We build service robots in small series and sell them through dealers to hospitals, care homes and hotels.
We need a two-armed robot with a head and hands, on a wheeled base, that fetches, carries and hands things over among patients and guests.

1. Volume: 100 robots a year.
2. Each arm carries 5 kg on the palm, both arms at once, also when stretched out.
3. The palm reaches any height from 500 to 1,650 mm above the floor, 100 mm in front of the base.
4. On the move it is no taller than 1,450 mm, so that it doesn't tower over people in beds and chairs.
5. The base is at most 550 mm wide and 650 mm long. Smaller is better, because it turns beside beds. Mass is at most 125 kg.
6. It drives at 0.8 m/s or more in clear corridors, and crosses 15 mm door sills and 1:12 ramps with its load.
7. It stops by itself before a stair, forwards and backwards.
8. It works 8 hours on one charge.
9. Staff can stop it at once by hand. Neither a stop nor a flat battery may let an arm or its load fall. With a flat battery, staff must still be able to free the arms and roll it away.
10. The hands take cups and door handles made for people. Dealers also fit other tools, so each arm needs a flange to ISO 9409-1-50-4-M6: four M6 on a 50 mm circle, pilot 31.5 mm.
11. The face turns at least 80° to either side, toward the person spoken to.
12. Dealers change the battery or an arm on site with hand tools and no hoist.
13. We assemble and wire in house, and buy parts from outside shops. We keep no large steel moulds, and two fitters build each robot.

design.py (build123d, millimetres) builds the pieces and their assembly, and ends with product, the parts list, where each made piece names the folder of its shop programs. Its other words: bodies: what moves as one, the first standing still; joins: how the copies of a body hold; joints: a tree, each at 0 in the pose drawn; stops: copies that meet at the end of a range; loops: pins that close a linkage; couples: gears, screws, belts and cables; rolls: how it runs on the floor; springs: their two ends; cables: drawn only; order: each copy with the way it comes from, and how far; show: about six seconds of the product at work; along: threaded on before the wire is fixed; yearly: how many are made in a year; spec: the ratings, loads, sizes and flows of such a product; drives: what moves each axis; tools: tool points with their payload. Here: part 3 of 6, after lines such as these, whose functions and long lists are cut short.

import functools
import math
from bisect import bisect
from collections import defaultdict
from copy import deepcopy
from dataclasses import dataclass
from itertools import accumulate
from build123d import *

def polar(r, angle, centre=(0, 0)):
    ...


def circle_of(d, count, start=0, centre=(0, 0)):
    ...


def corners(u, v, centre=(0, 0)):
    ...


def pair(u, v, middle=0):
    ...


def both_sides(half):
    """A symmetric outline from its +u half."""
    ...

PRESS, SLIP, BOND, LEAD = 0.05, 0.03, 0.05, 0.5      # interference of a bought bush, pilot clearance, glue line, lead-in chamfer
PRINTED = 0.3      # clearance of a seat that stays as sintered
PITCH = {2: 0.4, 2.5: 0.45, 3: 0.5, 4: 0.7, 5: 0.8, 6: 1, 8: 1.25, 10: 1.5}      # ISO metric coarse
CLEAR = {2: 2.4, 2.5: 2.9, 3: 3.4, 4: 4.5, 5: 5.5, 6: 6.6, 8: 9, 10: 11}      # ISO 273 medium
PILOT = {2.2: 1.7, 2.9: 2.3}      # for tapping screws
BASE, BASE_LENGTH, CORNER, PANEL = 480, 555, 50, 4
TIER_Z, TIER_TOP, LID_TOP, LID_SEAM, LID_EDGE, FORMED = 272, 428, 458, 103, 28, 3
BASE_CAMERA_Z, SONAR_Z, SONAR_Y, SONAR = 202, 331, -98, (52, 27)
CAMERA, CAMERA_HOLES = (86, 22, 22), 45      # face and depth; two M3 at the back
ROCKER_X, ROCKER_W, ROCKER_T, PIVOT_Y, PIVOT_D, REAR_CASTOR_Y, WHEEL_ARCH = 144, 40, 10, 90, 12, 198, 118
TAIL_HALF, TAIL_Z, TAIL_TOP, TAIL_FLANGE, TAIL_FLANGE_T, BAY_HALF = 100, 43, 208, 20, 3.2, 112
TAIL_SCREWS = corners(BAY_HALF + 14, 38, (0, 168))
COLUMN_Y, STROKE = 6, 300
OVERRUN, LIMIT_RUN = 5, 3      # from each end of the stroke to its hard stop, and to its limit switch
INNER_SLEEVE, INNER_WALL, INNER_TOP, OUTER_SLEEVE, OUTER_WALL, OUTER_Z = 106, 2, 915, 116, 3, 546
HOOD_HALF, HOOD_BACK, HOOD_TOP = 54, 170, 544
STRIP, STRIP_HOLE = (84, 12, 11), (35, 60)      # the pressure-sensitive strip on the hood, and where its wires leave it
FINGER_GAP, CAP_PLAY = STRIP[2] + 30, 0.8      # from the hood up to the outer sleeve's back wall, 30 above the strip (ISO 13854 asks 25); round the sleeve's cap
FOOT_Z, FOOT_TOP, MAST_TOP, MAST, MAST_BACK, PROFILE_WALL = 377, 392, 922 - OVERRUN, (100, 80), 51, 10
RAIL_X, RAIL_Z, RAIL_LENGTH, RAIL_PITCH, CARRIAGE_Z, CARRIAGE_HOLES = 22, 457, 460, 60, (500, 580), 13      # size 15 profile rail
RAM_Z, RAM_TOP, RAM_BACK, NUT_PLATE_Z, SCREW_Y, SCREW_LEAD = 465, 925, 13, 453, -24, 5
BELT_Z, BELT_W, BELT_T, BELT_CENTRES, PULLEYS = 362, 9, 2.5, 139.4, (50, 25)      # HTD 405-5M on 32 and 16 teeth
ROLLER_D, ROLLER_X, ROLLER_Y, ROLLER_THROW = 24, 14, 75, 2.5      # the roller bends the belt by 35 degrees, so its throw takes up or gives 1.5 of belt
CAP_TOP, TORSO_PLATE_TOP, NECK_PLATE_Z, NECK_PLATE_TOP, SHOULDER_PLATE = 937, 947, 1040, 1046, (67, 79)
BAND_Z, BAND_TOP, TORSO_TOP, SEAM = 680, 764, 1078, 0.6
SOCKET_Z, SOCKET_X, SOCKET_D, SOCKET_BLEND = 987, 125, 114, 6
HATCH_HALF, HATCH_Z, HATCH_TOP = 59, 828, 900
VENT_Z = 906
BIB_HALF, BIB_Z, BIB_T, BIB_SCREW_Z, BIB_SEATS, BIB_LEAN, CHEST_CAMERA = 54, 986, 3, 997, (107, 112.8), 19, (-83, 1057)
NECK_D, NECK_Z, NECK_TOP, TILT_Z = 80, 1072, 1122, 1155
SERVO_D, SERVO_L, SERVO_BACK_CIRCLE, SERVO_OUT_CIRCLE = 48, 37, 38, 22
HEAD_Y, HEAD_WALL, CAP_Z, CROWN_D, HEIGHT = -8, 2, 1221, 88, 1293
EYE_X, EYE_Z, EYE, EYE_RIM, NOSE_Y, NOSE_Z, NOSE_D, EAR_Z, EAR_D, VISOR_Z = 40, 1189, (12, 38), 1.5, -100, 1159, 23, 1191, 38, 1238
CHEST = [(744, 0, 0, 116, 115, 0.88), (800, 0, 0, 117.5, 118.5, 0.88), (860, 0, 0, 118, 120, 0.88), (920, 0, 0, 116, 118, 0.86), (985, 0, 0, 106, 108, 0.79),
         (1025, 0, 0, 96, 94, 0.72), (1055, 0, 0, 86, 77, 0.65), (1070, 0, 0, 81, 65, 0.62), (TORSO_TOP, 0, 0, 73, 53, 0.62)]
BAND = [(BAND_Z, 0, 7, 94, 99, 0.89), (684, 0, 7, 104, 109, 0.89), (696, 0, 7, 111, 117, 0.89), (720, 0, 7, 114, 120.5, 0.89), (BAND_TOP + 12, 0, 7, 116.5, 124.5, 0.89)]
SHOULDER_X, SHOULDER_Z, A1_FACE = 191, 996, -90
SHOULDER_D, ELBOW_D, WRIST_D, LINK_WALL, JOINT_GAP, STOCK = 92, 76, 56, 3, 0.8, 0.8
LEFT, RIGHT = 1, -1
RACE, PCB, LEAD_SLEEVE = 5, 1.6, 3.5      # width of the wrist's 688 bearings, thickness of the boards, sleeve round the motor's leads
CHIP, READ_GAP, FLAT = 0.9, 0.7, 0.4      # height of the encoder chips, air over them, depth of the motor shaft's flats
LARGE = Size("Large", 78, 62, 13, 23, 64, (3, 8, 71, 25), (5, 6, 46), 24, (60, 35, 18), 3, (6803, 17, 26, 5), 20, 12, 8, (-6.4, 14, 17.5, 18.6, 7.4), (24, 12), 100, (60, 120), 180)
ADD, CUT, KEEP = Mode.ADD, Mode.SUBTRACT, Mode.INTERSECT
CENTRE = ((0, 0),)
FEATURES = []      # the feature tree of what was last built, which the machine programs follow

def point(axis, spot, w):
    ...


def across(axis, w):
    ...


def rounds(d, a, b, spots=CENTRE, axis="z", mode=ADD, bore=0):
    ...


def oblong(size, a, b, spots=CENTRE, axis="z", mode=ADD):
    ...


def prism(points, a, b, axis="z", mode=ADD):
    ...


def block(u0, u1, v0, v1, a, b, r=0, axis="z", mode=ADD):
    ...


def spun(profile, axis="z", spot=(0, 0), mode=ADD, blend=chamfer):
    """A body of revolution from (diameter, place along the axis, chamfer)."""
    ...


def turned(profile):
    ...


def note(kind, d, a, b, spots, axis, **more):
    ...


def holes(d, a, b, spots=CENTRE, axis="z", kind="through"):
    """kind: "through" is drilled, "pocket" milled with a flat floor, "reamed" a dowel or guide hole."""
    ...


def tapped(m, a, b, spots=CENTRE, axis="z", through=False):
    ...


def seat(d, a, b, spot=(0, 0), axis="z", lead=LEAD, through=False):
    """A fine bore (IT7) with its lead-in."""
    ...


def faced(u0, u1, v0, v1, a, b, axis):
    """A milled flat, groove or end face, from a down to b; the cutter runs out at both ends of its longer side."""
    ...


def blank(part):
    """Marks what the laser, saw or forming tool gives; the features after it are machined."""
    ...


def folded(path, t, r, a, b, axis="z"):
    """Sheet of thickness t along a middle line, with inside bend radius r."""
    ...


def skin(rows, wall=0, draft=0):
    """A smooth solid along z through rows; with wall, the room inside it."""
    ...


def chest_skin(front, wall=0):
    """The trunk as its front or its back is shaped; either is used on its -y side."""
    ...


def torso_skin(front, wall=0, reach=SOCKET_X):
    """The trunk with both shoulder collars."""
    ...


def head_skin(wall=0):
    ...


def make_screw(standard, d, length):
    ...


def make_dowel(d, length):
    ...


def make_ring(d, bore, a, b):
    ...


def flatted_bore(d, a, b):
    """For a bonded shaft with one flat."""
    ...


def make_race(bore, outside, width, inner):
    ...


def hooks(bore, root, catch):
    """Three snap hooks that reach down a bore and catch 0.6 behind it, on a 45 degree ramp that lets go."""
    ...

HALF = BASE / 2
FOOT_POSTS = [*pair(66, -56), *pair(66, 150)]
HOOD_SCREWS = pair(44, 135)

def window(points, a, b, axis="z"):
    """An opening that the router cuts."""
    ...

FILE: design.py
def make_motor_hood():
    front, wall = INNER_SLEEVE / 2 + 0.5, 2
    with BuildPart() as hood:
        for inset, mode in ((0, ADD), (wall, CUT)):
            with BuildPart(mode=mode) as box:
                block(inset - HOOD_HALF - 1, HOOD_HALF + 1 - inset, front, HOOD_BACK - inset, LID_TOP, HOOD_TOP - inset)
                fillet(box.edges().filter_by(lambda e: e.center().Z > LID_TOP + 1 and e.center().Y > front + 1), 12 - inset)
        for x, y in HOOD_SCREWS:
            block(x * 0.9, x * 1.22, y - 5, y + 5, LID_TOP, LID_TOP + 9)
        holes(PILOT[2.9], LID_TOP, LID_TOP + 9, HOOD_SCREWS)
        holes(4, HOOD_TOP, HOOD_TOP - wall, [STRIP_HOLE])
    return hood.part


def make_pressure_strip():
    """It lies on the hood, under the outer sleeve's back wall."""
    length, width, height = STRIP
    with BuildPart() as strip:
        block(-length / 2, length / 2, STRIP_HOLE[1] - width / 2, STRIP_HOLE[1] + width / 2, HOOD_TOP, HOOD_TOP + height, 2)
    return strip.part


def tail_skin(wall=0, reach=TAIL_FLANGE):
    with BuildPart() as body:
        with BuildSketch(across("y", HALF - 2)):
            with Locations((0, (TAIL_Z + TAIL_TOP) / 2)):
                RectangleRounded(2 * (TAIL_HALF - wall), TAIL_TOP - TAIL_Z + 10 - 2 * wall, 22 - wall)
        extrude(amount=wall - (BASE_LENGTH - BASE), taper=4)
        fillet(body.edges().group_by(Axis.Y)[-1], 12 - wall)
        block(-BAY_HALF - 4 - reach, BAY_HALF + 4 + reach, TAIL_Z + 12 - reach, TAIL_TOP + reach, HALF - 12, HALF + (0 if wall else TAIL_FLANGE_T), axis="y")
    return body.part


CONTACTS_Z = 100


def make_tail_cover():
    end = BASE_LENGTH - HALF - 2
    with BuildPart() as tail:
        add(tail_skin())
        add(tail_skin(FORMED, TAIL_FLANGE + 10), mode=CUT)
        blank(tail)
        holes(CLEAR[3], HALF + TAIL_FLANGE_T, HALF, TAIL_SCREWS, "y")
        window(both_sides([(40, CONTACTS_Z - 12, 5), (40, CONTACTS_Z + 12, 5)]), end, end - FORMED, "y")
        for side in (LEFT, RIGHT):      # room for the rear castors to swivel
            window([(side * x, z, 8) for x, z in ((TAIL_HALF + 3, 20), (150, 20), (150, WHEEL_ARCH), (TAIL_HALF + 3, WHEEL_ARCH))], HALF, HALF + TAIL_FLANGE_T, "y")
    return tail.part


def make_charging_contacts():
    end = BASE_LENGTH - HALF - 2
    with BuildPart() as contacts:
        block(-44, 44, CONTACTS_Z - 16, CONTACTS_Z + 16, end, end + 1.2, 6, "y")
        block(-39.8, 39.8, CONTACTS_Z - 11.8, CONTACTS_Z + 11.8, end - 9, end, 5, "y")
        oblong((30, 16), end, end + 2, pair(20, CONTACTS_Z), "y")
        prism(both_sides([(39, end - 8), (40.5, end - FORMED - 0.2)]), CONTACTS_Z - 4, CONTACTS_Z + 4)
    return contacts.part


def make_sonar():
    """It looks along -y, with its bezel on y = 0."""
    with BuildPart() as sonar:
        oblong(SONAR, -1.5, 0, axis="y")
        oblong((SONAR[0] - 4.3, SONAR[1] - 4.3), 0, 18, axis="y")
        rounds(19, -2.5, 0, pair(12, 0), "y")
        rounds(14, -2.5, -0.5, pair(12, 0), "y", CUT)
        prism([(PANEL + 0.1, -SONAR[1] / 2 + 1.5), (12, -SONAR[1] / 2 + 3), (12, SONAR[1] / 2 - 3), (PANEL + 0.1, SONAR[1] / 2 - 1.5)], -5, 5, "x")
    return sonar.part


def make_camera():
    """It looks along -y, with its face on y = 0."""
    with BuildPart() as camera:
        oblong(CAMERA[:2], 0, CAMERA[2], axis="y")
        oblong((CAMERA[0] - 4, CAMERA[1] - 4), 0, 1.2, axis="y", mode=CUT)
        tapped(3, CAMERA[2], CAMERA[2] - 6, pair(CAMERA_HOLES / 2, 0), "y")
    return camera.part


def make_camera_glass():
    with BuildPart() as glass:
        oblong((CAMERA[0] - 4, CAMERA[1] - 4), 0.2, 1.2, axis="y")
        rounds(8, 0, 2, [(-26, 0), (-3, 0), (22, 0)], "y", CUT)
    return glass.part


def make_camera_holder():
    back = CAMERA[2] - 2 - PANEL
    with BuildPart() as holder:
        block(-53, 53, -15, 15, 0, 3, 6, "y")
        oblong((CAMERA[0] + 5, CAMERA[1] + 5), 0, back + 3, axis="y")
        oblong((CAMERA[0] + 0.6, CAMERA[1] + 0.6), 0, back, axis="y", mode=CUT)
        holes(CLEAR[3], back + 3, back, pair(CAMERA_HOLES / 2, 0), "y")
        holes(14, back + 3, back, axis="y")
    return holder.part


def make_button(head, height):
    """A 22 mm panel switch along y."""
    with BuildPart() as button:
        spun([(0, -40), (22, -40), (22, 0), (29, 0), (29, 4), (20, 4), (20, height - 9), (head, height - 9), (head, height, 4), (0, height)], "y", blend=fillet)
        note("thread", 22, 0, -14, CENTRE, "y", pitch=1)
    return button.part


def make_button_nut():
    with BuildPart() as nut:
        rounds(29, -PANEL - 6, -PANEL, axis="y", bore=22)
        note("tapped", 22, -PANEL, -PANEL - 6, CENTRE, "y", pitch=1)
    return nut.part


RAIL_FACE, MOTOR_Y = MAST_BACK - PROFILE_WALL, SCREW_Y + BELT_CENTRES
RAIL_SCREWS = [RAIL_Z + 20 + RAIL_PITCH * k for k in range(8)]
MAST_SCREWS = [*pair(45, 46), *pair(45, -22), *pair(45, 12)]
RAM_SCREWS = [*pair(21, 7), *pair(21, -42)]
NUT_SCREWS = [polar(19, angle, (0, SCREW_Y)) for angle in (45, 90, 135, 225, 270, 315)]      # DIN 69051-5 form B, 16 x 5
NUT_PLATE_SCREWS, LID_SUPPORTS = [*pair(21.5, 8), *pair(21.5, -43.2)], [(0, -62.5), *pair(68, 20)]
BELT_LEAN = math.asin((PULLEYS[0] - PULLEYS[1]) / 2 / BELT_CENTRES)
RAIL_GROOVE, RAM_PAD, SCREW_BRAKE_Z, SCREW_BRAKE_TOP, SCREW_BRAKE_PILOT = 1.5, 0.5, FOOT_TOP + 10, FOOT_TOP + 34, 28
DUCT_X, DUCT_Y, DUCT_Z, DUCT_WALL, DUCT_SCREWS = (27, 40), (-50, -2.5), (773, 903), 1.2, (787, 850)
LOOP_X, FLAT_CABLES = sum(DUCT_X) / 2, (2.6, 2)      # two flat cables, 10 wide, roll one inside the other in each duct
SUPPORT_SCREWS, MOTOR_SCREWS = circle_of(44, 4, 45, (0, SCREW_Y)), circle_of(70, 4, 45, (0, MOTOR_Y))
LIMIT_Z, PAD_Z, PAD_SCREW, BAND_SCREW_Z = (NUT_PLATE_Z - LIMIT_RUN, RAM_Z + STROKE + LIMIT_RUN), OUTER_Z + 11, 9, BAND_Z + 26
REAR_PAD_Z, PAD_T, PAD_BOSS, PAD_WASHER = PAD_Z + HOOD_TOP + FINGER_GAP - OUTER_Z, 1.4, 4.7, 0.8
SLEEVE_SCREWS, RISER, CABLE_HOLE = [(0, FOOT_TOP + 16), (0, FOOT_TOP + 46)], (44, -45), 18

def make_foot_plate():
    with BuildPart() as plate:
        block(-80, 80, -70, 164, FOOT_Z, FOOT_TOP, 12)
        holes(CABLE_HOLE, FOOT_TOP, FOOT_Z, pair(*RISER))
        blank(plate)
        seat(36, FOOT_TOP, FOOT_Z, (0, SCREW_Y), through=True)      # FK12
        seat(50, FOOT_TOP, FOOT_Z, (0, MOTOR_Y), through=True)      # 60 mm servo flange
        holes(CLEAR[8], FOOT_TOP, FOOT_Z, FOOT_POSTS)
        holes(CLEAR[6], FOOT_TOP, FOOT_Z, MAST_SCREWS)
        tapped(4, FOOT_TOP, FOOT_Z, SUPPORT_SCREWS, through=True)
        tapped(5, FOOT_TOP, FOOT_Z, MOTOR_SCREWS, through=True)
        tapped(6, FOOT_TOP, FOOT_Z, [(ROLLER_X, ROLLER_Y + ROLLER_THROW)], through=True)
        holes(CLEAR[4], FOOT_TOP, FOOT_Z, LID_SUPPORTS)
    return plate.part


MAST_SECTION = both_sides([(MAST[0] / 2, MAST_BACK), (MAST[0] / 2, MAST_BACK - MAST[1]), (MAST[0] / 2 - PROFILE_WALL, MAST_BACK - MAST[1]), (MAST[0] / 2 - PROFILE_WALL, RAIL_FACE - RAIL_GROOVE)])
RAM_SECTION = both_sides([(39, RAM_BACK + RAM_PAD), (39, RAM_BACK - PROFILE_WALL), (26, RAM_BACK - PROFILE_WALL), (26, -49), (16, -49), (16, RAM_BACK - PROFILE_WALL)])


def make_mast():
    """Both rail seats and the foot are milled in one set-up. The left groove locates its rail; the right rail is lined up by the carriages."""
    with BuildPart() as mast:
        prism(MAST_SECTION, FOOT_TOP - STOCK, MAST_TOP)
        blank(mast)
        for x, width in ((RAIL_X, 15.04), (-RAIL_X, 15.5)):
            faced(x - width / 2, x + width / 2, FOOT_TOP - 10, MAST_TOP + 10, RAIL_FACE - RAIL_GROOVE, RAIL_FACE, "y")
        faced(-52, 52, FOOT_TOP - 17, FOOT_TOP, MAST_BACK - MAST[1], MAST_BACK + 0.5, "y")
        tapped(3, MAST_BACK - MAST[1], MAST_BACK - MAST[1] + 8, [spot for z in DUCT_SCREWS for spot in pair(45, z)], "y")
        tapped(4, RAIL_FACE, MAST_BACK, [spot for z in RAIL_SCREWS for spot in pair(RAIL_X, z)], "y", through=True)
        tapped(4, RAIL_FACE - RAIL_GROOVE, MAST_BACK, SLEEVE_SCREWS, "y", through=True)
        tapped(3, MAST_BACK - MAST[1], MAST_BACK - MAST[1] + 8, [(45, z + step) for z in LIMIT_Z for step in (-8, 8)], "y")
        tapped(6, FOOT_TOP, FOOT_TOP + 17, MAST_SCREWS)
    return mast.part


def make_ram():
    """The carriages' seat and the nut plate's are milled in one set-up."""
    with BuildPart() as ram:
        prism(RAM_SECTION, RAM_Z - STOCK, RAM_TOP)
        blank(ram)
        faced(-90, 90, RAM_Z - 5, CARRIAGE_Z[1] + 35, RAM_BACK + RAM_PAD, RAM_BACK, "y")
        faced(-41, 41, RAM_Z - 17, RAM_Z, RAM_BACK + RAM_PAD, -49.5, "y")
        holes(CLEAR[4], RAM_BACK, RAM_BACK - PROFILE_WALL, [spot for z in CARRIAGE_Z for at in pair(RAIL_X, z) for spot in corners(CARRIAGE_HOLES, CARRIAGE_HOLES, at)], "y")
        tapped(5, RAM_Z, RAM_Z + 11, NUT_PLATE_SCREWS)
        tapped(6, RAM_TOP, RAM_TOP - 15, RAM_SCREWS)
    return ram.part


RAIL_SECTION = [(7.5, 0), (7.5, -5), (5.5, -7), (5.5, -9), (7.5, -11), (7.5, -15)]


def make_rail():
    with BuildPart() as rail:
        prism(both_sides(RAIL_SECTION), RAIL_Z, RAIL_Z + RAIL_LENGTH)
        holes(CLEAR[4], -15, 0, [(0, z) for z in RAIL_SCREWS], "y")
        holes(7.5, -15, -9.7, [(0, z) for z in RAIL_SCREWS], "y")
    return rail.part


def make_carriage():
    with BuildPart() as carriage:
        block(-17, 17, -28, -4.3, -20, 20)
        block(-16.5, 16.5, -27, -4.3, -30.5, 30.5)
        prism(both_sides([(x + 0.05, y - 0.05 * (y == -15)) for x, y in RAIL_SECTION]), -31, 31, mode=CUT)
        tapped(4, -28, -23, corners(CARRIAGE_HOLES, CARRIAGE_HOLES), "y")
    return carriage.part


def make_nut_plate():
    with BuildPart() as plate:
        flag = [(29, -39, 2), (39.5, -39, 1), (39.5, -30, 1), (29, -30, 2)]      # passes the limit switches
        prism([(29, -49.5, 3), *flag, (29, RAM_BACK + 2, 3), (-29, RAM_BACK + 2, 3), (-29, -49.5, 3)], NUT_PLATE_Z, RAM_Z)
        blank(plate)
        seat(28, RAM_Z, NUT_PLATE_Z, (0, SCREW_Y), through=True)
        holes(CLEAR[5], RAM_Z, NUT_PLATE_Z, NUT_PLATE_SCREWS)
        tapped(5, RAM_Z, NUT_PLATE_Z, NUT_SCREWS, through=True)
    return plate.part


NUT_L, LOCK_NUT_Z = 40, FOOT_Z - 10
SCREW_END, SCREW_TOP = LOCK_NUT_Z - 21, NUT_PLATE_Z + NUT_L + STROKE + OVERRUN


def make_ball_screw():
    end, journal = SCREW_END, FOOT_Z - 2
    with BuildPart() as screw:
        spun([(0, end), (9.98, end, LEAD), (9.98, LOCK_NUT_Z), (12, LOCK_NUT_Z), (12, journal + 1), (12.01, journal + 2), (12.01, FOOT_TOP + 12), (16, FOOT_TOP + 12), (16, SCREW_TOP), (0, SCREW_TOP)])
        note("thread", 12, journal + 1, LOCK_NUT_Z, CENTRE, "z", pitch=1)
        block(-6, 6, -6, -4.5, end, end + 12, mode=CUT)
        tapped(6, SCREW_TOP, SCREW_TOP - 14)
        block(8 - FLAT, 9, -8, 8, FOOT_TOP + 12, SCREW_BRAKE_TOP, mode=CUT)
        tapped(4, end, end + 11)
    return screw.part


def make_lock_nut():
    with BuildPart() as nut:
        block(-9.5, 9.5, -9.5, 9.5, LOCK_NUT_Z, FOOT_Z - 2, 3)
        rounds(12, LOCK_NUT_Z, FOOT_Z - 2, mode=CUT)
        note("tapped", 12, LOCK_NUT_Z, FOOT_Z - 2, CENTRE, "z", pitch=1)
    return nut.part


def make_ball_nut():
    with BuildPart() as nut:
        rounds(48, NUT_PLATE_Z - 10, NUT_PLATE_Z)
        block(-20, 20, -30, 30, NUT_PLATE_Z - 10, NUT_PLATE_Z, mode=KEEP)
        rounds(28 - SLIP, NUT_PLATE_Z, NUT_PLATE_Z + NUT_L)
        holes(16.1, NUT_PLATE_Z + NUT_L, NUT_PLATE_Z - 10)
        holes(CLEAR[5], NUT_PLATE_Z, NUT_PLATE_Z - 10, [(x, y - SCREW_Y) for x, y in NUT_SCREWS])
    return nut.part


def make_stop_collar():
    with BuildPart() as collar:
        turned([(CLEAR[6], 0), (26, 0, LEAD), (26, 5, LEAD), (CLEAR[6], 5)])
    return collar.part


def make_screw_support():
    with BuildPart() as support:
        block(-22, 22, -22, 22, FOOT_TOP, FOOT_TOP + 10, 6)
        rounds(36 - SLIP, FOOT_Z, FOOT_TOP)
        holes(19.1, FOOT_TOP + 10, FOOT_Z)
        seat(SCREW_BRAKE_PILOT, SCREW_BRAKE_Z, SCREW_BRAKE_Z - 2.5)
        rounds(24.1, FOOT_Z + 3.95, FOOT_TOP + 5.05, mode=CUT)
        holes(CLEAR[4], FOOT_TOP + 10, FOOT_TOP, circle_of(44, 4, 45))
    return support.part


def make_support_race():
    with BuildPart() as race:
        rounds(19, FOOT_Z - 2, FOOT_TOP + 12, bore=12)
        rounds(24, FOOT_Z + 4, FOOT_TOP + 5, bore=14)
    return race.part


def make_screw_brake():
    """It holds the screw itself, whatever becomes of belt and pulleys. Its spigot sits in a recess in the support's top."""
    with BuildPart() as brake:
        block(-22, 22, -22, 22, SCREW_BRAKE_Z, SCREW_BRAKE_TOP, 6)
        spun([(0, SCREW_BRAKE_Z - 2), (SCREW_BRAKE_PILOT - SLIP, SCREW_BRAKE_Z - 2, 0.3), (SCREW_BRAKE_PILOT - SLIP, SCREW_BRAKE_Z), (0, SCREW_BRAKE_Z)])
        holes(23, SCREW_BRAKE_TOP, SCREW_BRAKE_Z - 2)
        rounds(37, SCREW_BRAKE_Z + 4.9, SCREW_BRAKE_Z + 8.1, mode=CUT)
        holes(CLEAR[4], SCREW_BRAKE_TOP, SCREW_BRAKE_Z, circle_of(44, 4, 45))
    return brake.part


def make_screw_brake_disc():
    with BuildPart() as disc:
        rounds(22, SCREW_BRAKE_Z + 3, SCREW_BRAKE_Z + 18)
        rounds(36, SCREW_BRAKE_Z + 5, SCREW_BRAKE_Z + 8)
        flatted_bore(16, SCREW_BRAKE_Z, SCREW_BRAKE_TOP)
    return disc.part


def make_lift_motor():
    with BuildPart() as motor:
        block(-30, 30, -30, 30, FOOT_TOP, FOOT_TOP + 135, 3)
        with BuildSketch(Plane.XY.offset(FOOT_TOP + 7)):
            with Locations(*corners(29, 29)):
                RectangleRounded(20, 20, 5)
        extrude(amount=130, mode=CUT)
        rounds(50 - SLIP, FOOT_TOP - 3, FOOT_TOP)
        spun([(0, FOOT_TOP - 3), (14.1, FOOT_TOP - 3), (14.1, FOOT_TOP + 12), (30.1, FOOT_TOP + 12), (30.1, FOOT_TOP + 60), (0, FOOT_TOP + 60)], mode=CUT)
        holes(CLEAR[5], FOOT_TOP + 7, FOOT_TOP, circle_of(70, 4, 45))
    return motor.part


def make_lift_rotor():
    end = FOOT_TOP - 30
    with BuildPart() as rotor:
        spun([(0, end), (10.98, end, LEAD), (10.98, FOOT_TOP - 4), (14, FOOT_TOP - 3), (14, FOOT_TOP + 12.05), (30, FOOT_TOP + 12.05), (30, FOOT_TOP + 59.95), (0, FOOT_TOP + 59.95)])
        block(-6, 6, -6, -4.5, end, end + 20, mode=CUT)
    return rotor.part


def make_pulley(d, bore, flanged):
    w = BELT_W / 2 + 0.5
    with BuildPart() as pulley:
        spun([(bore, -w - 11), (21, -w - 11), (21, -w), (d, -w), (d, w), (bore, w)])
        for side in (1, -1) * flanged:
            rounds(d + 6, side * w, side * (w + 1), bore=bore)
        tapped(4, -10.5, -4, [(0, -11)], "y", through=True)
    return pulley.part


def make_roller_stud():
    """Turned about its screw, it moves the roller into the belt's back."""
    with BuildPart() as stud:
        spun([(0, -7), (19, -7), (19, -5.6), (15, -5.6), (15, 5.6), (19, 5.6), (19, FOOT_Z - BELT_Z), (0, FOOT_Z - BELT_Z)])
        for side in (1, -1):
            block(side * 8.5, side * 10, -10, 10, 7, 13, mode=CUT)
        holes(CLEAR[6], -7, FOOT_Z - BELT_Z, [(0, ROLLER_THROW)])
    return stud.part


def make_belt():
    roller, lean = (ROLLER_X, ROLLER_Y - SCREW_Y), math.degrees(BELT_LEAN)

    def leaves(y, d, way):
        """Where the belt leaves a pulley for the roller."""
        u, v = roller[0], roller[1] - y
        return math.degrees(math.atan2(v, u) + way * math.acos((d / 2 + BELT_T + ROLLER_D / 2) / math.hypot(u, v)))

    first, second = leaves(0, PULLEYS[0], -1), leaves(BELT_CENTRES, PULLEYS[1], 1)
    with BuildPart() as belt:
        for grow, mode in ((BELT_T, ADD), (0, CUT)):
            large, small = (d / 2 + grow for d in PULLEYS)
            with BuildSketch():
                with BuildLine():
                    arcs = [CenterArc((0, 0), large, 180 - lean, 180 + lean + first), CenterArc(roller, ROLLER_D / 2 + BELT_T - grow, 180 + first, second - first),
                            CenterArc((0, BELT_CENTRES), small, second, 180 - lean - second)]
                    for before, after in zip(arcs, arcs[1:] + arcs[:1]):
                        Line(before @ 1, after @ 0)
                make_face()
            extrude(amount=BELT_W / 2, both=True, mode=mode)
    return belt.part


def make_limit_switch():
    with BuildPart() as switch:
        block(-4.5, 4.5, -12, 12, -6, 0, 1, "y")
        holes(CLEAR[3], -6, 0, [(0, -8), (0, 8)], "y")
    return switch.part


def make_tie_mount(standoff):
    """Holds a 6 mm cable that runs along y."""
    with BuildPart() as mount:
        block(-4, 4, -10, 10, 0, 1.2, 1)
        block(-2, 2, -2, 2, 0, standoff)
        rounds(7.6, -2, 2, [(0, standoff)], "y")
        holes(6, -2, 2, [(0, standoff)], "y")
    return mount.part


def make_loop_duct(side):
    """The flat cables roll between its end walls at 8 thicknesses' radius; the slot in its head grips their fixed ends."""
    (x0, x1), (y0, y1), (low, top), wall, flange = (side * x for x in DUCT_X), DUCT_Y, DUCT_Z, DUCT_WALL, MAST_BACK - MAST[1]
    slot = y0 + wall + sum(FLAT_CABLES) + 0.2
    with BuildPart() as duct:
        block(x0, x1, y0, y1, low, top, 1)
        block(x0 + side * wall, x1 - side * wall, y0 + wall, y1 - wall, low, top, mode=CUT)
        chamfer(duct.faces().sort_by(Axis.Z)[0].inner_wires()[0].edges(), 0.6)
        block(x0 + side * wall, x1 - side * wall, slot, slot + 2, top - 14, top)
        for z in DUCT_SCREWS:
            block(x1, side * MAST[0] / 2, flange - 4, flange, z - 6, z + 6)
        holes(CLEAR[3], flange - 4, flange, [(side * 45, z) for z in DUCT_SCREWS], "y")
    return duct.part


def make_cable_clamp():
    """Grips the flat cables, which run along y."""
    with BuildPart() as clamp:
        block(-CLAMP_EAR - 4, CLAMP_EAR + 4, -5, 5, 0, 2.5, 2)
        block(-7, 7, -5, 5, 0, 10)
        block(-5.2, 5.2, -5, 5, 2.6, 2.8 + sum(FLAT_CABLES), mode=CUT)
        holes(CLEAR[3], 2.5, 0, pair(CLAMP_EAR, 0))
    return clamp.part


def square_tube(size, wall, a, b):
    block(-size / 2, size / 2, -size / 2, size / 2, a, b, wall + 0.5)
    block(wall - size / 2, size / 2 - wall, wall - size / 2, size / 2 - wall, a, b, 0.5, mode=CUT)


def make_inner_sleeve():
    with BuildPart() as sleeve:
        square_tube(INNER_SLEEVE, INNER_WALL, FOOT_TOP, INNER_TOP)
        blank(sleeve)
        holes(CLEAR[4], INNER_SLEEVE / 2, MAST_BACK, SLEEVE_SCREWS, "y")
    return sleeve.part


def make_outer_sleeve():
    face, inside = OUTER_SLEEVE / 2, OUTER_SLEEVE / 2 - OUTER_WALL
    with BuildPart() as sleeve:
        square_tube(OUTER_SLEEVE, OUTER_WALL, OUTER_Z, CAP_TOP - 0.5)
        blank(sleeve)
        faced(-70, 70, OUTER_Z - 2, HOOD_TOP + FINGER_GAP, face, INNER_SLEEVE / 2, "y")
        for side in (1, -1):
            tapped(3, side * face, side * inside, pair(20, BAND_SCREW_Z), "x", through=True)
            holes(PAD_BOSS + PRINTED, side * face, side * inside, pair(PAD_SCREW, PAD_Z), "x")
            holes(PAD_BOSS + PRINTED, side * face, side * inside, pair(PAD_SCREW, REAR_PAD_Z if side > 0 else PAD_Z), "y")
            holes(5.1, side * face, side * inside, pair(35, RAM_TOP + 5), "x")
    return sleeve.part


def make_glide_pad():
    """A rubbing strip with 0.6 of air: the rails do the guiding. Its bosses stand in the sleeve's wall, and their screws draw it against that wall and end 0.7 under its face."""
    end = 0.1 - OUTER_WALL
    with BuildPart() as pad:
        block(-45, 45, -9, 9, 0, PAD_T, 2)
        for spot in pair(PAD_SCREW, 0):
            spun([(0, 0), (PAD_BOSS, 0), (PAD_BOSS, end, 0.3), (0, end)], spot=spot)
        holes(PILOT[2.2], end, PAD_T, pair(PAD_SCREW, 0))
    return pad.part


TRUNK_HOLES, CLAMPS, CLAMP_EAR = pair(LOOP_X, -8), pair(LOOP_X, 22), 11


def make_sleeve_cap():
    edge = OUTER_SLEEVE / 2 - OUTER_WALL - CAP_PLAY
    with BuildPart() as cap:
        block(-edge, edge, -edge, edge, RAM_TOP, CAP_TOP, 3)
        holes(CABLE_HOLE, CAP_TOP, RAM_TOP, TRUNK_HOLES)
        blank(cap)
        holes(CLEAR[6], CAP_TOP, RAM_TOP, RAM_SCREWS)
        holes(11, CAP_TOP, CAP_TOP - 6.5, RAM_SCREWS, kind="pocket")
        tapped(6, CAP_TOP, RAM_TOP, TORSO_SCREWS, through=True)
        for side in (1, -1):
            tapped(4, side * edge, side * (edge - 9), pair(35, RAM_TOP + 5), "x")
    return cap.part


# ================================================================ torso
TORSO_SCREWS, SHOULDER_MID = corners(42, 47), sum(SHOULDER_PLATE) / 2
HANGER_Y, HANGER_SCREWS, BEARER_SCREWS = 66, pair(18, -51), pair(17, -33)
CONTROLLER, CONTROLLER_AT, SPEAKER, SPEAKER_Z, TORSO_FAN_Z = (110, 64, 30), pair(38, 858), (70, 44, 22), 880, 812
SERVO_SUPPLY, SERVO_SUPPLY_AT, CAMERA_FEET, BRACKET_T = (60, 28, 20), (-55, 822), pair(30, -33), 2
NAPE_STOP = (102, 1054)      # y and z of the stop button behind the neck
CHEST_STOP = (-122, 940)      # and of the one on the chest


def make_torso_plate():
    with BuildPart() as plate:
        block(-SHOULDER_PLATE[1] - 3, SHOULDER_PLATE[1] + 3, -60, 60, CAP_TOP, TORSO_PLATE_TOP, 8)
        holes(CABLE_HOLE, TORSO_PLATE_TOP, CAP_TOP, TRUNK_HOLES)
        blank(plate)
        holes(CLEAR[6], TORSO_PLATE_TOP, CAP_TOP, [*TORSO_SCREWS, *corners(SHOULDER_MID, 42)])
        tapped(4, TORSO_PLATE_TOP, CAP_TOP, corners(*HANGER_SCREWS[0]), through=True)
        tapped(3, TORSO_PLATE_TOP, CAP_TOP, [spot for x, y in CLAMPS for spot in pair(CLAMP_EAR, y, x)], through=True)
    return plate.part


def make_shoulder_plate():
    inner, outer = SHOULDER_PLATE
    axis, face = (0, SHOULDER_Z), SHOULDER_X + A1_FACE + LARGE.flange_z
    with BuildPart() as plate:
        prism(both_sides([(52, TORSO_PLATE_TOP), (52, SHOULDER_Z + 14, 20), (38, NECK_PLATE_Z)]), inner, outer, "x")
        holes(LARGE.body + 1, outer, inner, [axis], "x")
        blank(plate)
        seat(LARGE.d, outer, face, axis, "x")
        tapped(3, face, inner, [(u, SHOULDER_Z + v) for u, v in LARGE.mount_holes], "x", through=True)
        holes(LARGE.mount[0], face, inner, pair(LARGE.mount_pin[1], SHOULDER_Z), "x", "reamed")
        tapped(6, TORSO_PLATE_TOP, TORSO_PLATE_TOP + 17, [(SHOULDER_MID, y) for y in (42, -42)])
        tapped(4, NECK_PLATE_Z, NECK_PLATE_Z - 9, [(SHOULDER_MID, y) for y in (31, -31)])
    return plate.part


SERVO_BACK, SERVO_OUT = circle_of(SERVO_BACK_CIRCLE, 4, 45), circle_of(SERVO_OUT_CIRCLE, 4, 45)
NECK_HOLE, NECK_WAYS = 12, [(0, 0), (0, 17)]


def make_neck_plate():
    with BuildPart() as plate:
        block(-SHOULDER_PLATE[1], SHOULDER_PLATE[1], -39, 39, NECK_PLATE_Z, NECK_PLATE_TOP, 8)
        holes(NECK_HOLE, NECK_PLATE_TOP, NECK_PLATE_Z, NECK_WAYS)
        blank(plate)
        holes(CLEAR[4], NECK_PLATE_TOP, NECK_PLATE_Z, corners(SHOULDER_MID, 31))
        holes(CLEAR[3], NECK_PLATE_TOP, NECK_PLATE_Z, SERVO_BACK)
        tapped(3, NECK_PLATE_TOP, NECK_PLATE_Z, [*corners(*BEARER_SCREWS[0]), *CAMERA_FEET], through=True)
    return plate.part


def make_hanger():
    """Carries speaker, fan and servo converter in front, or both arm controllers behind"""
    top = TORSO_PLATE_TOP + 2
    with BuildPart() as hanger:
        folded([(-43, top), (-HANGER_Y, top), (-HANGER_Y, 776)], 4, 4, -72, 72, "x")
        prism(both_sides([(72, 770), (72, 926, 5), (30, 934, 4), (30, 960)]), -80, -30, "y", KEEP)
        holes(52, -80, -60, [(0, TORSO_FAN_Z)], "y")
        blank(hanger)
        holes(CLEAR[4], top + 2, top - 2, HANGER_SCREWS)
        ears = [(x, z + side * (CONTROLLER[0] / 2 + 6)) for x, z in CONTROLLER_AT for side in (1, -1)] + circle_of(SERVO_SUPPLY[0] + 12, 2, 90, SERVO_SUPPLY_AT)
        tapped(4, -HANGER_Y - 2, 2 - HANGER_Y, [*ears, *pair(SPEAKER[0] / 2 + 6, SPEAKER_Z), *pair(25, TORSO_FAN_Z + 25)], "y", through=True)
    return hanger.part


def make_camera_bracket():
    """Holds the chest camera on the frame, clear of shell and bib"""
    t, z = BRACKET_T / 2, CHEST_CAMERA[1]
    foot, wall = NECK_PLATE_TOP + t, CHEST_CAMERA[0] + CAMERA[2] + t
    with BuildPart() as bracket:
        folded([(-26, foot), (wall, foot), (wall, z + 7)], BRACKET_T, BRACKET_T, -36, 36, "x")
        prism(both_sides([(36, -26, 3), (36, -46, 2), (28, -54), (28, wall - 5)]), NECK_PLATE_Z, z + 7, mode=KEEP)
        block(-23, 23, -50, -10, NECK_PLATE_Z, z, 3, mode=CUT)
        blank(bracket)
        holes(CLEAR[3], foot + t, foot - t, CAMERA_FEET)
        holes(CLEAR[3], wall - t, wall + t, pair(CAMERA_HOLES / 2, z), "y")
    return bracket.part


def make_band_bracket():
    wall, floor = OUTER_SLEEVE / 2 + 1.5, BAND_Z + FORMED + 1.5
    with BuildPart() as bracket:
        folded([(wall, BAND_SCREW_Z + 8), (wall, floor), (86, floor)], 3, 3, -30, 30, "y")
        holes(CLEAR[3], wall + 1.5, wall - 1.5, pair(20, BAND_SCREW_Z), "x")
        blank(bracket)
        tapped(3, floor - 1.5, floor + 1.5, [(77, 20), (77, -20)], through=True)
    return bracket.part


def band_skin(wall=0):
    with BuildPart() as body:
        add(skin(BAND, wall))
        if wall:
            block(-150, 150, -150, 150, BAND_Z - 5, BAND_Z + wall, mode=CUT)
    return body.part


def make_waist_band():
    gap = OUTER_SLEEVE / 2 + 3
    with BuildPart() as band:
        add(band_skin())
        block(-150, 150, -150, 150, BAND_TOP - SEAM / 2, 800, mode=CUT)
        add(band_skin(FORMED), mode=CUT)
        blank(band)
        window(both_sides([(gap, -gap, 5), (gap, gap, 5)]), BAND_Z, BAND_Z + FORMED)
        holes(CLEAR[3], BAND_Z, BAND_Z + FORMED, corners(77, 20))
    return band.part


def make_torso_shell(front):
    with BuildPart() as shell:
        add(torso_skin(front))
        block(-150, 150, -150, -SEAM / 2, BAND_TOP + SEAM / 2, 1100, mode=KEEP)
        add(torso_skin(front, FORMED, SOCKET_X + 5), mode=CUT)
        blank(shell)
        window(both_sides([(46, 1042, 10), (46, 1096, 10)]), -88, 0, "y")      # under the bib
        holes(CLEAR[5], -116, -95, [(0, BIB_SCREW_Z - 1)], "y")
        if front:
            window(both_sides([(HATCH_HALF, HATCH_Z, 4), (HATCH_HALF, HATCH_TOP, 4)]), -121, -112, "y")
            window(both_sides([(16, CHEST_STOP[1] - 16, 15), (16, CHEST_STOP[1] + 16, 15)]), -121, -105, "y")      # behind the stop seat
        else:
            for z in range(VENT_Z, VENT_Z + 56, 14):      # vents
                window(both_sides([(45, z, 3.4), (45, z + 7, 3.4)]), -135, -117, "y")
    return shell.part


def make_chest_hatch():
    def patch(wall, grow):
        with BuildPart() as piece:
            add(chest_skin(True, wall))
            block(-HATCH_HALF - grow, HATCH_HALF + grow, HATCH_Z - grow, HATCH_TOP + grow, -130, -90, 3, "y", KEEP)
        return piece.part

    with BuildPart() as hatch:
        add(patch(0.3, -1.2))
        add(patch(FORMED + 0.1, 6))
        add(chest_skin(True, FORMED + 1.6), mode=CUT)
        add(patch(2.3, -5), mode=CUT)
        for edge, out in ((HATCH_Z + 1.3, HATCH_Z - 10), (HATCH_TOP - 1.3, HATCH_TOP + 10)):
            block(-45, 45, edge, out, -130, -90, axis="y", mode=CUT)      # the speaker sounds through the gap
    return hatch.part


def make_stop_seat():
    """Bonded on the front shell, it gives the stop button a flat face"""
    y, z = CHEST_STOP
    with BuildPart() as boss:
        spun([(0, -105), (46, -105), (46, y, 2), (0, y)], "y", (0, z), blend=fillet)
        add(chest_skin(True, -0.1), mode=CUT)
        holes(32, -105, y + PANEL, [(0, z)], "y", "pocket")
        holes(22.3, -105, y, [(0, z)], "y")      # IEC 60947-5-1
    return boss.part


def make_shell_tongue(front):
    """Bonded in a shell's lower edge, it tucks behind the band"""
    with BuildPart() as tongue:
        for wall, z in ((FORMED + 0.1, BAND_TOP + 1), (FORMED + 0.9, BAND_TOP - 6)):
            with BuildPart():
                add(chest_skin(front, wall))
                block(-40, 40, -150, -90, z, BAND_TOP + 14, mode=KEEP)
        add(chest_skin(front, FORMED + 3), mode=CUT)
    return tongue.part


def make_seam_tongue():
    """Bonded in the front shell's side, it lines the rear shell up"""
    x = CHEST[2][3] - FORMED - 0.15
    with BuildPart() as tongue:
        prism([(x - 0.6, -10), (x, 0), (x - 0.4, 1), (x - 1.4, 8), (x - 3, 8), (x - 3, -10)], -15, 15)
    return tongue.part


def bib_screw(front):
    """The seat of the screw through bib and shell, square to both."""
    return Pos(0, -BIB_SEATS[not front], BIB_SCREW_Z) * Rot(90 - BIB_LEAN, 0, 0)


def slanted_hole(d, a, b, place):
    with Locations(place * Pos(0, 0, (a + b) / 2)):
        Cylinder(d / 2, abs(b - a), mode=CUT)


def make_shell_bearer(front):
    top = NECK_PLATE_TOP
    with BuildPart() as bearer:
        prism([(-27, top), (-27, top + 4), (-46, top + 4), (-56, 1036), (-125, 1036), (-125, BIB_SCREW_Z - 11), (-86, BIB_SCREW_Z - 11), (-74, 1026), (-54, 1026), (-39.5, top - 6), (-39.5, top)], -22, 22, "x")
        for side in (1, -1):
            block(side * 7, side * 30, -130, -60, 980, 1028, mode=CUT)
        add(chest_skin(front, FORMED), mode=KEEP)
        holes(CLEAR[3], top + 4, top, BEARER_SCREWS)
        slanted_hole(4, 0, -10, bib_screw(front))
        slanted_hole(CLEAR[3], 0, -14, bib_screw(front))
    return bearer.part


def make_bib(front):
    """Its halves meet beside the neck, so that the torso opens with the head on."""
    face, z = CHEST_CAMERA
    back = face + CAMERA[2]
    with BuildPart() as bib:
        add(chest_skin(front, -BIB_T))
        with BuildSketch(Plane.XZ.offset(-0.5)):
            with Locations((0, BIB_Z + 62)):
                Ellipse(BIB_HALF, 62)
                Rectangle(2 * BIB_HALF, 60, align=(Align.CENTER, Align.MIN))
        extrude(amount=140, mode=KEEP)
        if not front:
            spun([(0, -55), (40, -55), (40, -NAPE_STOP[0], 2), (0, -NAPE_STOP[0])], "y", (0, NAPE_STOP[1]), blend=fillet)
            holes(35, -50, PANEL - NAPE_STOP[0], [(0, NAPE_STOP[1])], "y", "pocket")
            holes(22.3, -50, -NAPE_STOP[0], [(0, NAPE_STOP[1])], "y")      # IEC 60947-5-1
        add(chest_skin(front, -0.35), mode=CUT)
        slanted_hole(CLEAR[3], 0, -6, bib_screw(front))
        slanted_hole(6, 5, 0, bib_screw(front))
        rounds(NECK_D + 10, TORSO_TOP - 8, TORSO_TOP - 0.6)
        if front:
            oblong((CAMERA[0] + 4, CAMERA[1] + 4), face + 1.5, back - 1, [(0, z)], "y")
            oblong((CAMERA[0] + 1.2, CAMERA[1] + 1.2), face - 20, back + 1, [(0, z)], "y", CUT)
        holes(NECK_D + 2, TORSO_TOP + 10, TORSO_TOP - 8)
        block(-60, 60, -SEAM / 2, 60, BIB_Z, TORSO_TOP + 10, mode=CUT)
    return bib.part


# ================================================================ neck and head
PAN_FACE, TILT_BACK, YOKE_T, SHELF_Z, SHELF_TOP = NECK_PLATE_TOP + SERVO_L, -20, 4, 1214, 1218
NECK_SCREWS, SHELF_SCREWS, CAP_SCREWS = [(0, NECK_TOP - 22), (0, NECK_TOP - 8)], corners(7, 22, (-4, 0)), [(-16, 0), (6, 0)]
HEAD_CAMERA_Y, EYE_BOARD, EYE_BOARD_Y, EYE_SCREW, CROWN_Z = -84, (16, 52), -84, 22, 1283
MICROPHONE_SCREWS = [(0, HEAD_Y + 28), (0, HEAD_Y - 28)]
VISOR_Y, VISOR_T = HEAD_CAMERA_Y - 3, 1.5


def make_neck_servo():
    with BuildPart() as servo:
        spun([(12.1, 0), (SERVO_D, 0, 1), (SERVO_D, SERVO_L - 3, 1), (30.1, SERVO_L - 3), (30.1, SERVO_L - 7), (34.1, SERVO_L - 7), (34.1, SERVO_L - 11), (12.1, SERVO_L - 11)])
        tapped(3, 0, 7, SERVO_BACK)
    return servo.part


def make_neck_output():
    with BuildPart() as output:
        spun([(10, 1), (12, 1), (12, SERVO_L - 10.95), (34, SERVO_L - 10.95), (34, SERVO_L - 7.05), (30, SERVO_L - 7.05), (30, SERVO_L, 0.3), (10, SERVO_L)])
        tapped(3, SERVO_L, SERVO_L - 7, SERVO_OUT)
    return output.part


def make_neck_yoke():
    foot, back = PAN_FACE + YOKE_T / 2, TILT_BACK - YOKE_T / 2
    with BuildPart() as yoke:
        folded([(16, foot), (back, foot), (back, TILT_Z + 20)], YOKE_T, YOKE_T, -20, 20, "y")
        blank(yoke)
        holes(NECK_HOLE, PAN_FACE, PAN_FACE + YOKE_T)
        holes(CLEAR[3], PAN_FACE, PAN_FACE + YOKE_T, SERVO_OUT)
        holes(CLEAR[3], TILT_BACK - YOKE_T, TILT_BACK, [(u, TILT_Z + v) for u, v in SERVO_BACK], "x")
        tapped(3, TILT_BACK - YOKE_T, TILT_BACK, NECK_SCREWS, "x", through=True)
    return yoke.part


def make_neck_sleeve():
    with BuildPart() as sleeve:
        rounds(NECK_D, NECK_Z, NECK_TOP, bore=NECK_D - 4)
        block(1 - NECK_D / 2, TILT_BACK - YOKE_T, -5, 5, NECK_TOP - 28, NECK_TOP - 2)
        holes(CLEAR[3], -NECK_D / 2, TILT_BACK, NECK_SCREWS, "x")
        holes(6.2, -NECK_D / 2, TILT_BACK - 8, NECK_SCREWS, "x", "pocket")
    return sleeve.part


def make_head_frame():
    face = TILT_BACK + SERVO_L
    with BuildPart() as frame:
        folded([(face + 1.5, TILT_Z - 20), (face + 1.5, SHELF_TOP + 1.5), (-24, SHELF_TOP + 1.5)], 3, 3, -29, 29, "y")
        prism(both_sides([(15, TILT_Z - 16, 10), (32, SHELF_Z - 8), (32, CAP_Z + 5)]), -30, 30, "x", KEEP)
        holes(CLEAR[3], face + 3, face, [(u, TILT_Z + v) for u, v in SERVO_OUT], "x")
        holes(CLEAR[3], CAP_Z, SHELF_TOP, SHELF_SCREWS)
        blank(frame)
        tapped(3, CAP_Z, SHELF_TOP, CAP_SCREWS, through=True)
    return frame.part

def make_head_shell(front):
    """The face, or the back of the head; each has a shelf that is screwed under the head frame."""
    way = -1 if front else 1
    eyes = pair(EYE_X, EYE_Z)
    with BuildPart() as room:
        add(head_skin(HEAD_WALL))
        block(-30, 30, way * 50, way * 120, SHELF_Z, SHELF_TOP, mode=CUT)
        block(-16, 8, way * 16, way * 120, SHELF_Z - 4, SHELF_TOP, mode=CUT)
        if front:
            oblong((EYE[0] + 4, 2 * EYE_SCREW + 8), -110, EYE_BOARD_Y - PCB, eyes, "y", CUT)
            rounds(NOSE_D + 3, -110, NOSE_Y + 11, [(0, NOSE_Z)], "y", CUT)
    with BuildPart() as grooves:      # round the ears and the eyes
        rounds(EAR_D, -110, 110, [(0, EAR_Z)], "x", bore=EAR_D - 2)
        oblong((EYE[0] + 2 * EYE_RIM, EYE[1] + 2 * EYE_RIM), -110, -70, eyes, "y")
        add(head_skin(0.6), mode=CUT)
    with BuildPart() as shell:
        add(head_skin())
        add(room.part, mode=CUT)
        block(-110, 110, HEAD_Y + way * SEAM / 2, way * 120, 1100, CAP_Z - SEAM / 2, mode=KEEP)
        block(-43, 43, -79, 64, 1100, 1140, 40, mode=CUT)
        add(grooves.part, mode=CUT)
        holes(PILOT[2.9], SHELF_TOP, SHELF_Z - 4, [p for p in SHELF_SCREWS if p[1] * way > 0])
        if front:
            back = HEAD_CAMERA_Y + CAMERA[2]
            block(-28, 28, back, back + 3, SHELF_Z, VISOR_Z + 8)
            holes(CLEAR[3], back + 3, back, pair(CAMERA_HOLES / 2, VISOR_Z), "y")
            oblong((18, 10), back + 3, back, [(0, VISOR_Z)], "y", CUT)      # for a USB-C plug
            oblong(EYE, -110, EYE_BOARD_Y - 4.5, eyes, "y", CUT)
            oblong((EYE[0] - 3, EYE[1] - 3), -110, EYE_BOARD_Y, eyes, "y", CUT)
            holes(PILOT[2.2], EYE_BOARD_Y, EYE_BOARD_Y - 7.2, corners(EYE_X, EYE_SCREW, (0, EYE_Z)), "y")
            holes(NOSE_D - 1, -110, NOSE_Y + 6.5, [(0, NOSE_Z)], "y", "pocket")
            holes(CLEAR[3], -110, -80, [(0, NOSE_Z)], "y")
    return shell.part


def make_head_cap():
    floor = CROWN_Z - 7
    with BuildPart() as room:
        add(head_skin(HEAD_WALL))
        rounds(CROWN_D - 6, floor - 2, HEIGHT, [(0, HEAD_Y)], mode=CUT)
        rounds(200, CROWN_Z - 3.2, HEIGHT, mode=CUT)
        oblong((CAMERA[0] + 4, CAMERA[1] + 4), -110, VISOR_Y + 1.5, [(0, VISOR_Z)], "y", CUT)
    with BuildPart() as cap:
        add(head_skin())
        rounds(CROWN_D - 4, floor, CROWN_Z, [(0, HEAD_Y)])
        add(room.part, mode=CUT)
        block(-110, 110, -110, 110, 1100, CAP_Z, mode=CUT)
        rounds(10, CAP_Z, floor, CAP_SCREWS)
        holes(CROWN_D - 12, CROWN_Z, floor, [(0, HEAD_Y)], kind="pocket")
        rounds(CROWN_D - 10.4, floor, CROWN_Z - 4.5, [(0, HEAD_Y)], mode=CUT)
        rounds(6, floor - 6, floor, MICROPHONE_SCREWS)
        holes(PILOT[2.2], floor, floor - 6, MICROPHONE_SCREWS)
        holes(10, floor, floor - 2, [(-20, HEAD_Y - 14)])
        holes(6.6, floor, CAP_Z + 3, CAP_SCREWS, kind="pocket")
        holes(CLEAR[3], CAP_Z + 3, CAP_Z, CAP_SCREWS)
        oblong(CAMERA[:2], -110, VISOR_Y, [(0, VISOR_Z)], "y", CUT)
        oblong((CAMERA[0] - 4, CAMERA[1] - 4), -110, -70, [(0, VISOR_Z)], "y", CUT)
        holes(4, HEIGHT, VISOR_Z + 12, circle_of(172, 4, -60, (0, HEAD_Y)))      # vents
    return cap.part


def make_crown():
    rise = HEIGHT - CROWN_Z
    with BuildPart() as crown:
        spun([(0, rise - 2), (30, rise - 2), (CROWN_D - 12.2, 3), (CROWN_D - 12.2, 0), (CROWN_D, 0), (CROWN_D - 2, 4.5, 3), (30, rise, 30), (0, rise)], blend=fillet)
        with BuildSketch():
            with PolarLocations(CROWN_D / 2 - 3, 6):
                Rectangle(12, 12)
        extrude(amount=1, mode=CUT)      # sound ways to the microphones
        hooks(CROWN_D - 12, 3.4, -4.5)
    return crown.part


def make_microphone_array():
    with BuildPart() as array:
        rounds(66, 0, PCB)
        block(-14, 14, -14, 14, 0, 4)
        rounds(5, 0, 3, circle_of(54, 4, 45))
        holes(2.5, PCB, 0, [(x, y - HEAD_Y) for x, y in MICROPHONE_SCREWS])
    return array.part


def make_visor():
    """A flat window of smoked cast acrylic, which passes light and infrared undistorted."""
    with BuildPart() as visor:
        oblong((CAMERA[0] - 0.4, CAMERA[1] - 0.4), VISOR_Y - VISOR_T, VISOR_Y, [(0, VISOR_Z)], "y")
        blank(visor)
    return visor.part


def make_eye(side):
    with BuildPart() as eye:
        oblong((EYE[0] - 0.2, EYE[1] - 0.2), -110, EYE_BOARD_Y - 4.5, [(side * EYE_X, EYE_Z)], "y")
        add(head_skin(0.3), mode=KEEP)
    return eye.part


def make_eye_board():
    with BuildPart() as board:
        block(-EYE_BOARD[0] / 2, EYE_BOARD[0] / 2, -EYE_BOARD[1] / 2, EYE_BOARD[1] / 2, 0, PCB)
        holes(2.4, PCB, 0, [(0, EYE_SCREW), (0, -EYE_SCREW)])
    return board.part


def make_nose():
    with BuildPart() as nose:
        Sphere(NOSE_D / 2)
        rounds(NOSE_D, 6.5, NOSE_D, axis="y", mode=CUT)
        holes(PILOT[2.9], 6.5, -4, axis="y")
    return nose.part


# ================================================================ pieces, bodies and order of assembly
WHITE, NAVY, GREY, BLACK = "#e6e5df paint", "#18204e paint", "#868c98 plastic", "black plastic"
ALU, HARD_ALU, SHEET_ALU, CAST_ALU, PROFILE_ALU = "aluminium 6061-T6", "aluminium 7075-T6", "aluminium 5052-H32", "aluminium A356", "aluminium 6063-T6"
STEEL, TOUGH_STEEL, TURNING_STEEL = "mild steel S235", "structural steel S355", "free-cutting steel 11SMnPb30"
HERE, COLUMN, TURNED_ROUND = Location(), Pos(0, COLUMN_Y, 0), Rot(0, 0, 180)
SIDES = {LEFT: "left", RIGHT: "right"}
LINKS = ("shoulder", "shoulder yoke", "upper arm", "elbow yoke", "forearm", "wrist cross", "hand")
TOWARD = {"+z": Rot(0, 0, 0), "-z": Rot(180, 0, 0), "+y": Rot(-90, 0, 0), "-y": Rot(90, 0, 0), "+x": Rot(0, 90, 0), "-x": Rot(0, -90, 0)}      # turns z that way
pieces, makers, places, bodies = {}, {}, defaultdict(list), defaultdict(list, base=[])
joins, joints, stops, loops, couples, springs, drives, tools, cables = ([] for _ in range(9))
modules = {}


def made(name, material, finish, maker, *sizes, **more):
    pieces[name] = {"folder": name.lower().replace(" ", "_"), "material": material, "finish": finish, **more}
    makers[name] = functools.partial(maker, *sizes)
    return name


def bought(name, sold_as, finish, grams, maker, *sizes, **more):
    pieces[name] = {"bought": sold_as, **({"finish": finish, "grams": grams} if finish else {}), **more}
    makers[name] = functools.partial(maker, *sizes)
    return name


def copies(name):
    """Builds a piece, lists a bought one's threads, and gives its copies in their places."""
    FEATURES.clear()
    shape = makers[name]()
    threads = [{"male": f["kind"] == "thread", "d": f["d"], "pitch": f.get("pitch") or PITCH[f["d"]], "from": list(f["at"]), "to": list(f["at"] + f["way"] * f["depth"])}
               for f in FEATURES if f["kind"] in ("tapped", "thread")]
    if threads and "bought" in pieces[name]:
        pieces[name]["threads"] = threads
    return [place * shape for place in places[name]]


def where(frame, *spot):
    return list((frame * Pos(*spot or (0, 0, 0))).position)


def heading(frame, way):
    return list((frame * TOWARD[way]).z_axis.direction)


def join(how, copy, *others):
    joins.extend([copy, other, how] for other in others)


def joint(name, on, moves, frame, way, kind="hinge", **more):
    joints.append({"name": name, "type": kind, "on": on, "moves": moves, "at": where(frame), "axis": heading(frame, way), **more})


class Bench:
    """The order of assembly of the robot, or of a group that is built aside."""

    def __init__(self, name=None):
        self.name, self.steps = name, []

    def put(self, items, frame, way, travel):
        """items: (piece, body, place in the frame). They come in together, along one of the frame's axes or a vector."""
        names = []
        for piece, body, *place in items:
            places[piece].append(frame * place[0] if place else frame)
            names.append(f"{piece}-{len(places[piece])}")
            bodies[body].append(names[-1])
        self.steps.append({"put": names, "from": heading(frame, way) if isinstance(way, str) else way, "travel": travel})
        return names

    def one(self, piece, body, frame=HERE, way="+z", travel=60):
        return self.put([(piece, body)], frame, way, travel)[0]

    def many(self, piece, body, frame, spots, at, way="+z", travel=40):
        """Copies on spots, each with its z the way it comes from."""
        return self.put([(piece, body, Pos(point(way[1], spot, at)) * TOWARD[way]) for spot in spots], frame, way, travel)

    def screws(self, d, length, body, frame, spots, at, way="+z", standard="ISO4762", travel=0):
        # Screws in metal threads, set screws too, go in with medium thread locker, which isn't listed as a join
        size = f"{d}x{length}" if standard == "TAPPING" else f"M{d}x{length}"
        kind = {"ISO4762": "Cap", "ISO7380": "Button", "ISO10642": "Countersunk", "ISO4026": "Set", "TAPPING": "Tapping"}[standard]
        return self.many(bought(f"{kind} screw {size}", f"{standard} {size}", None, 0, make_screw, standard, d, length), body, frame, spots, at, way, travel or length + 2)

    def dowel(self, d, length, body, frame, spot, way, middle=0):
        pin = bought(f"Dowel {d}x{length}", f"ISO2338 {d}x{length}", None, 0, make_dowel, d, length)
        return self.many(pin, body, frame, [spot], middle - int(way[0] + "1") * length / 2, way, length + 20)[0]

    def take(self, group, frame=HERE, way="+z", travel=100, **more):
        self.steps += [{"group": group.name, "steps": group.steps}, {"put": ["@" + group.name], **(more or {"from": heading(frame, way), "travel": travel})}]


def line_holes(bench, plate, body, d, spots, a, b, frame=COLUMN):
    """Bushes in the holes where cables move."""
    bush = bought(f"Cable bush {d}x{b - a}", f"nylon cable bush {d} x {d - 2} x {b - a}", BLACK, 1, make_ring, d + 0.1, d - 2, 0, b - a, material="PA6")
    join("press", plate, *bench.many(bush, body, frame, spots, a, travel=20))


def tie_down(bench, carrier, body, frame, standoff, way="+z"):
    mount = bought(f"Cable tie mount {standoff}", f"self-adhesive cable tie mount with tie, {standoff} high", BLACK, 1, make_tie_mount, standoff, material="PA6")
    join("glue", carrier, bench.one(mount, body, frame, way, 50))


def bearing(bench, number, bore, outside, width, inner_body, outer_body, frame, way, travel):
    """The motor shafts' bearings have clearance class C3, because their press fits take up the normal clearance."""
    grams = {6803: 4, 6802: 3.5, 6701: 1.5}.get(number)
    sold_as = (f"thin-section ball bearing {number} C3, {bore} x {outside} x {width}", "steel", grams) if grams else (f"BEARING {number}", None, 0)
    rings = [(bought(f"Bearing {number} {word} ring", *sold_as, make_race, bore, outside, width, word == "inner"), body) for word, body in (("inner", inner_body), ("outer", outer_body))]
    return bench.put(rings, frame, way, travel)


BUS_PLUGS = {"Large": "Micro-Fit 3.0, 10 poles of 8.5 A", "Medium": "Micro-Fit 3.0, 8 poles of 8.5 A", "Small": "JST PHD, 8 poles of 3 A"}
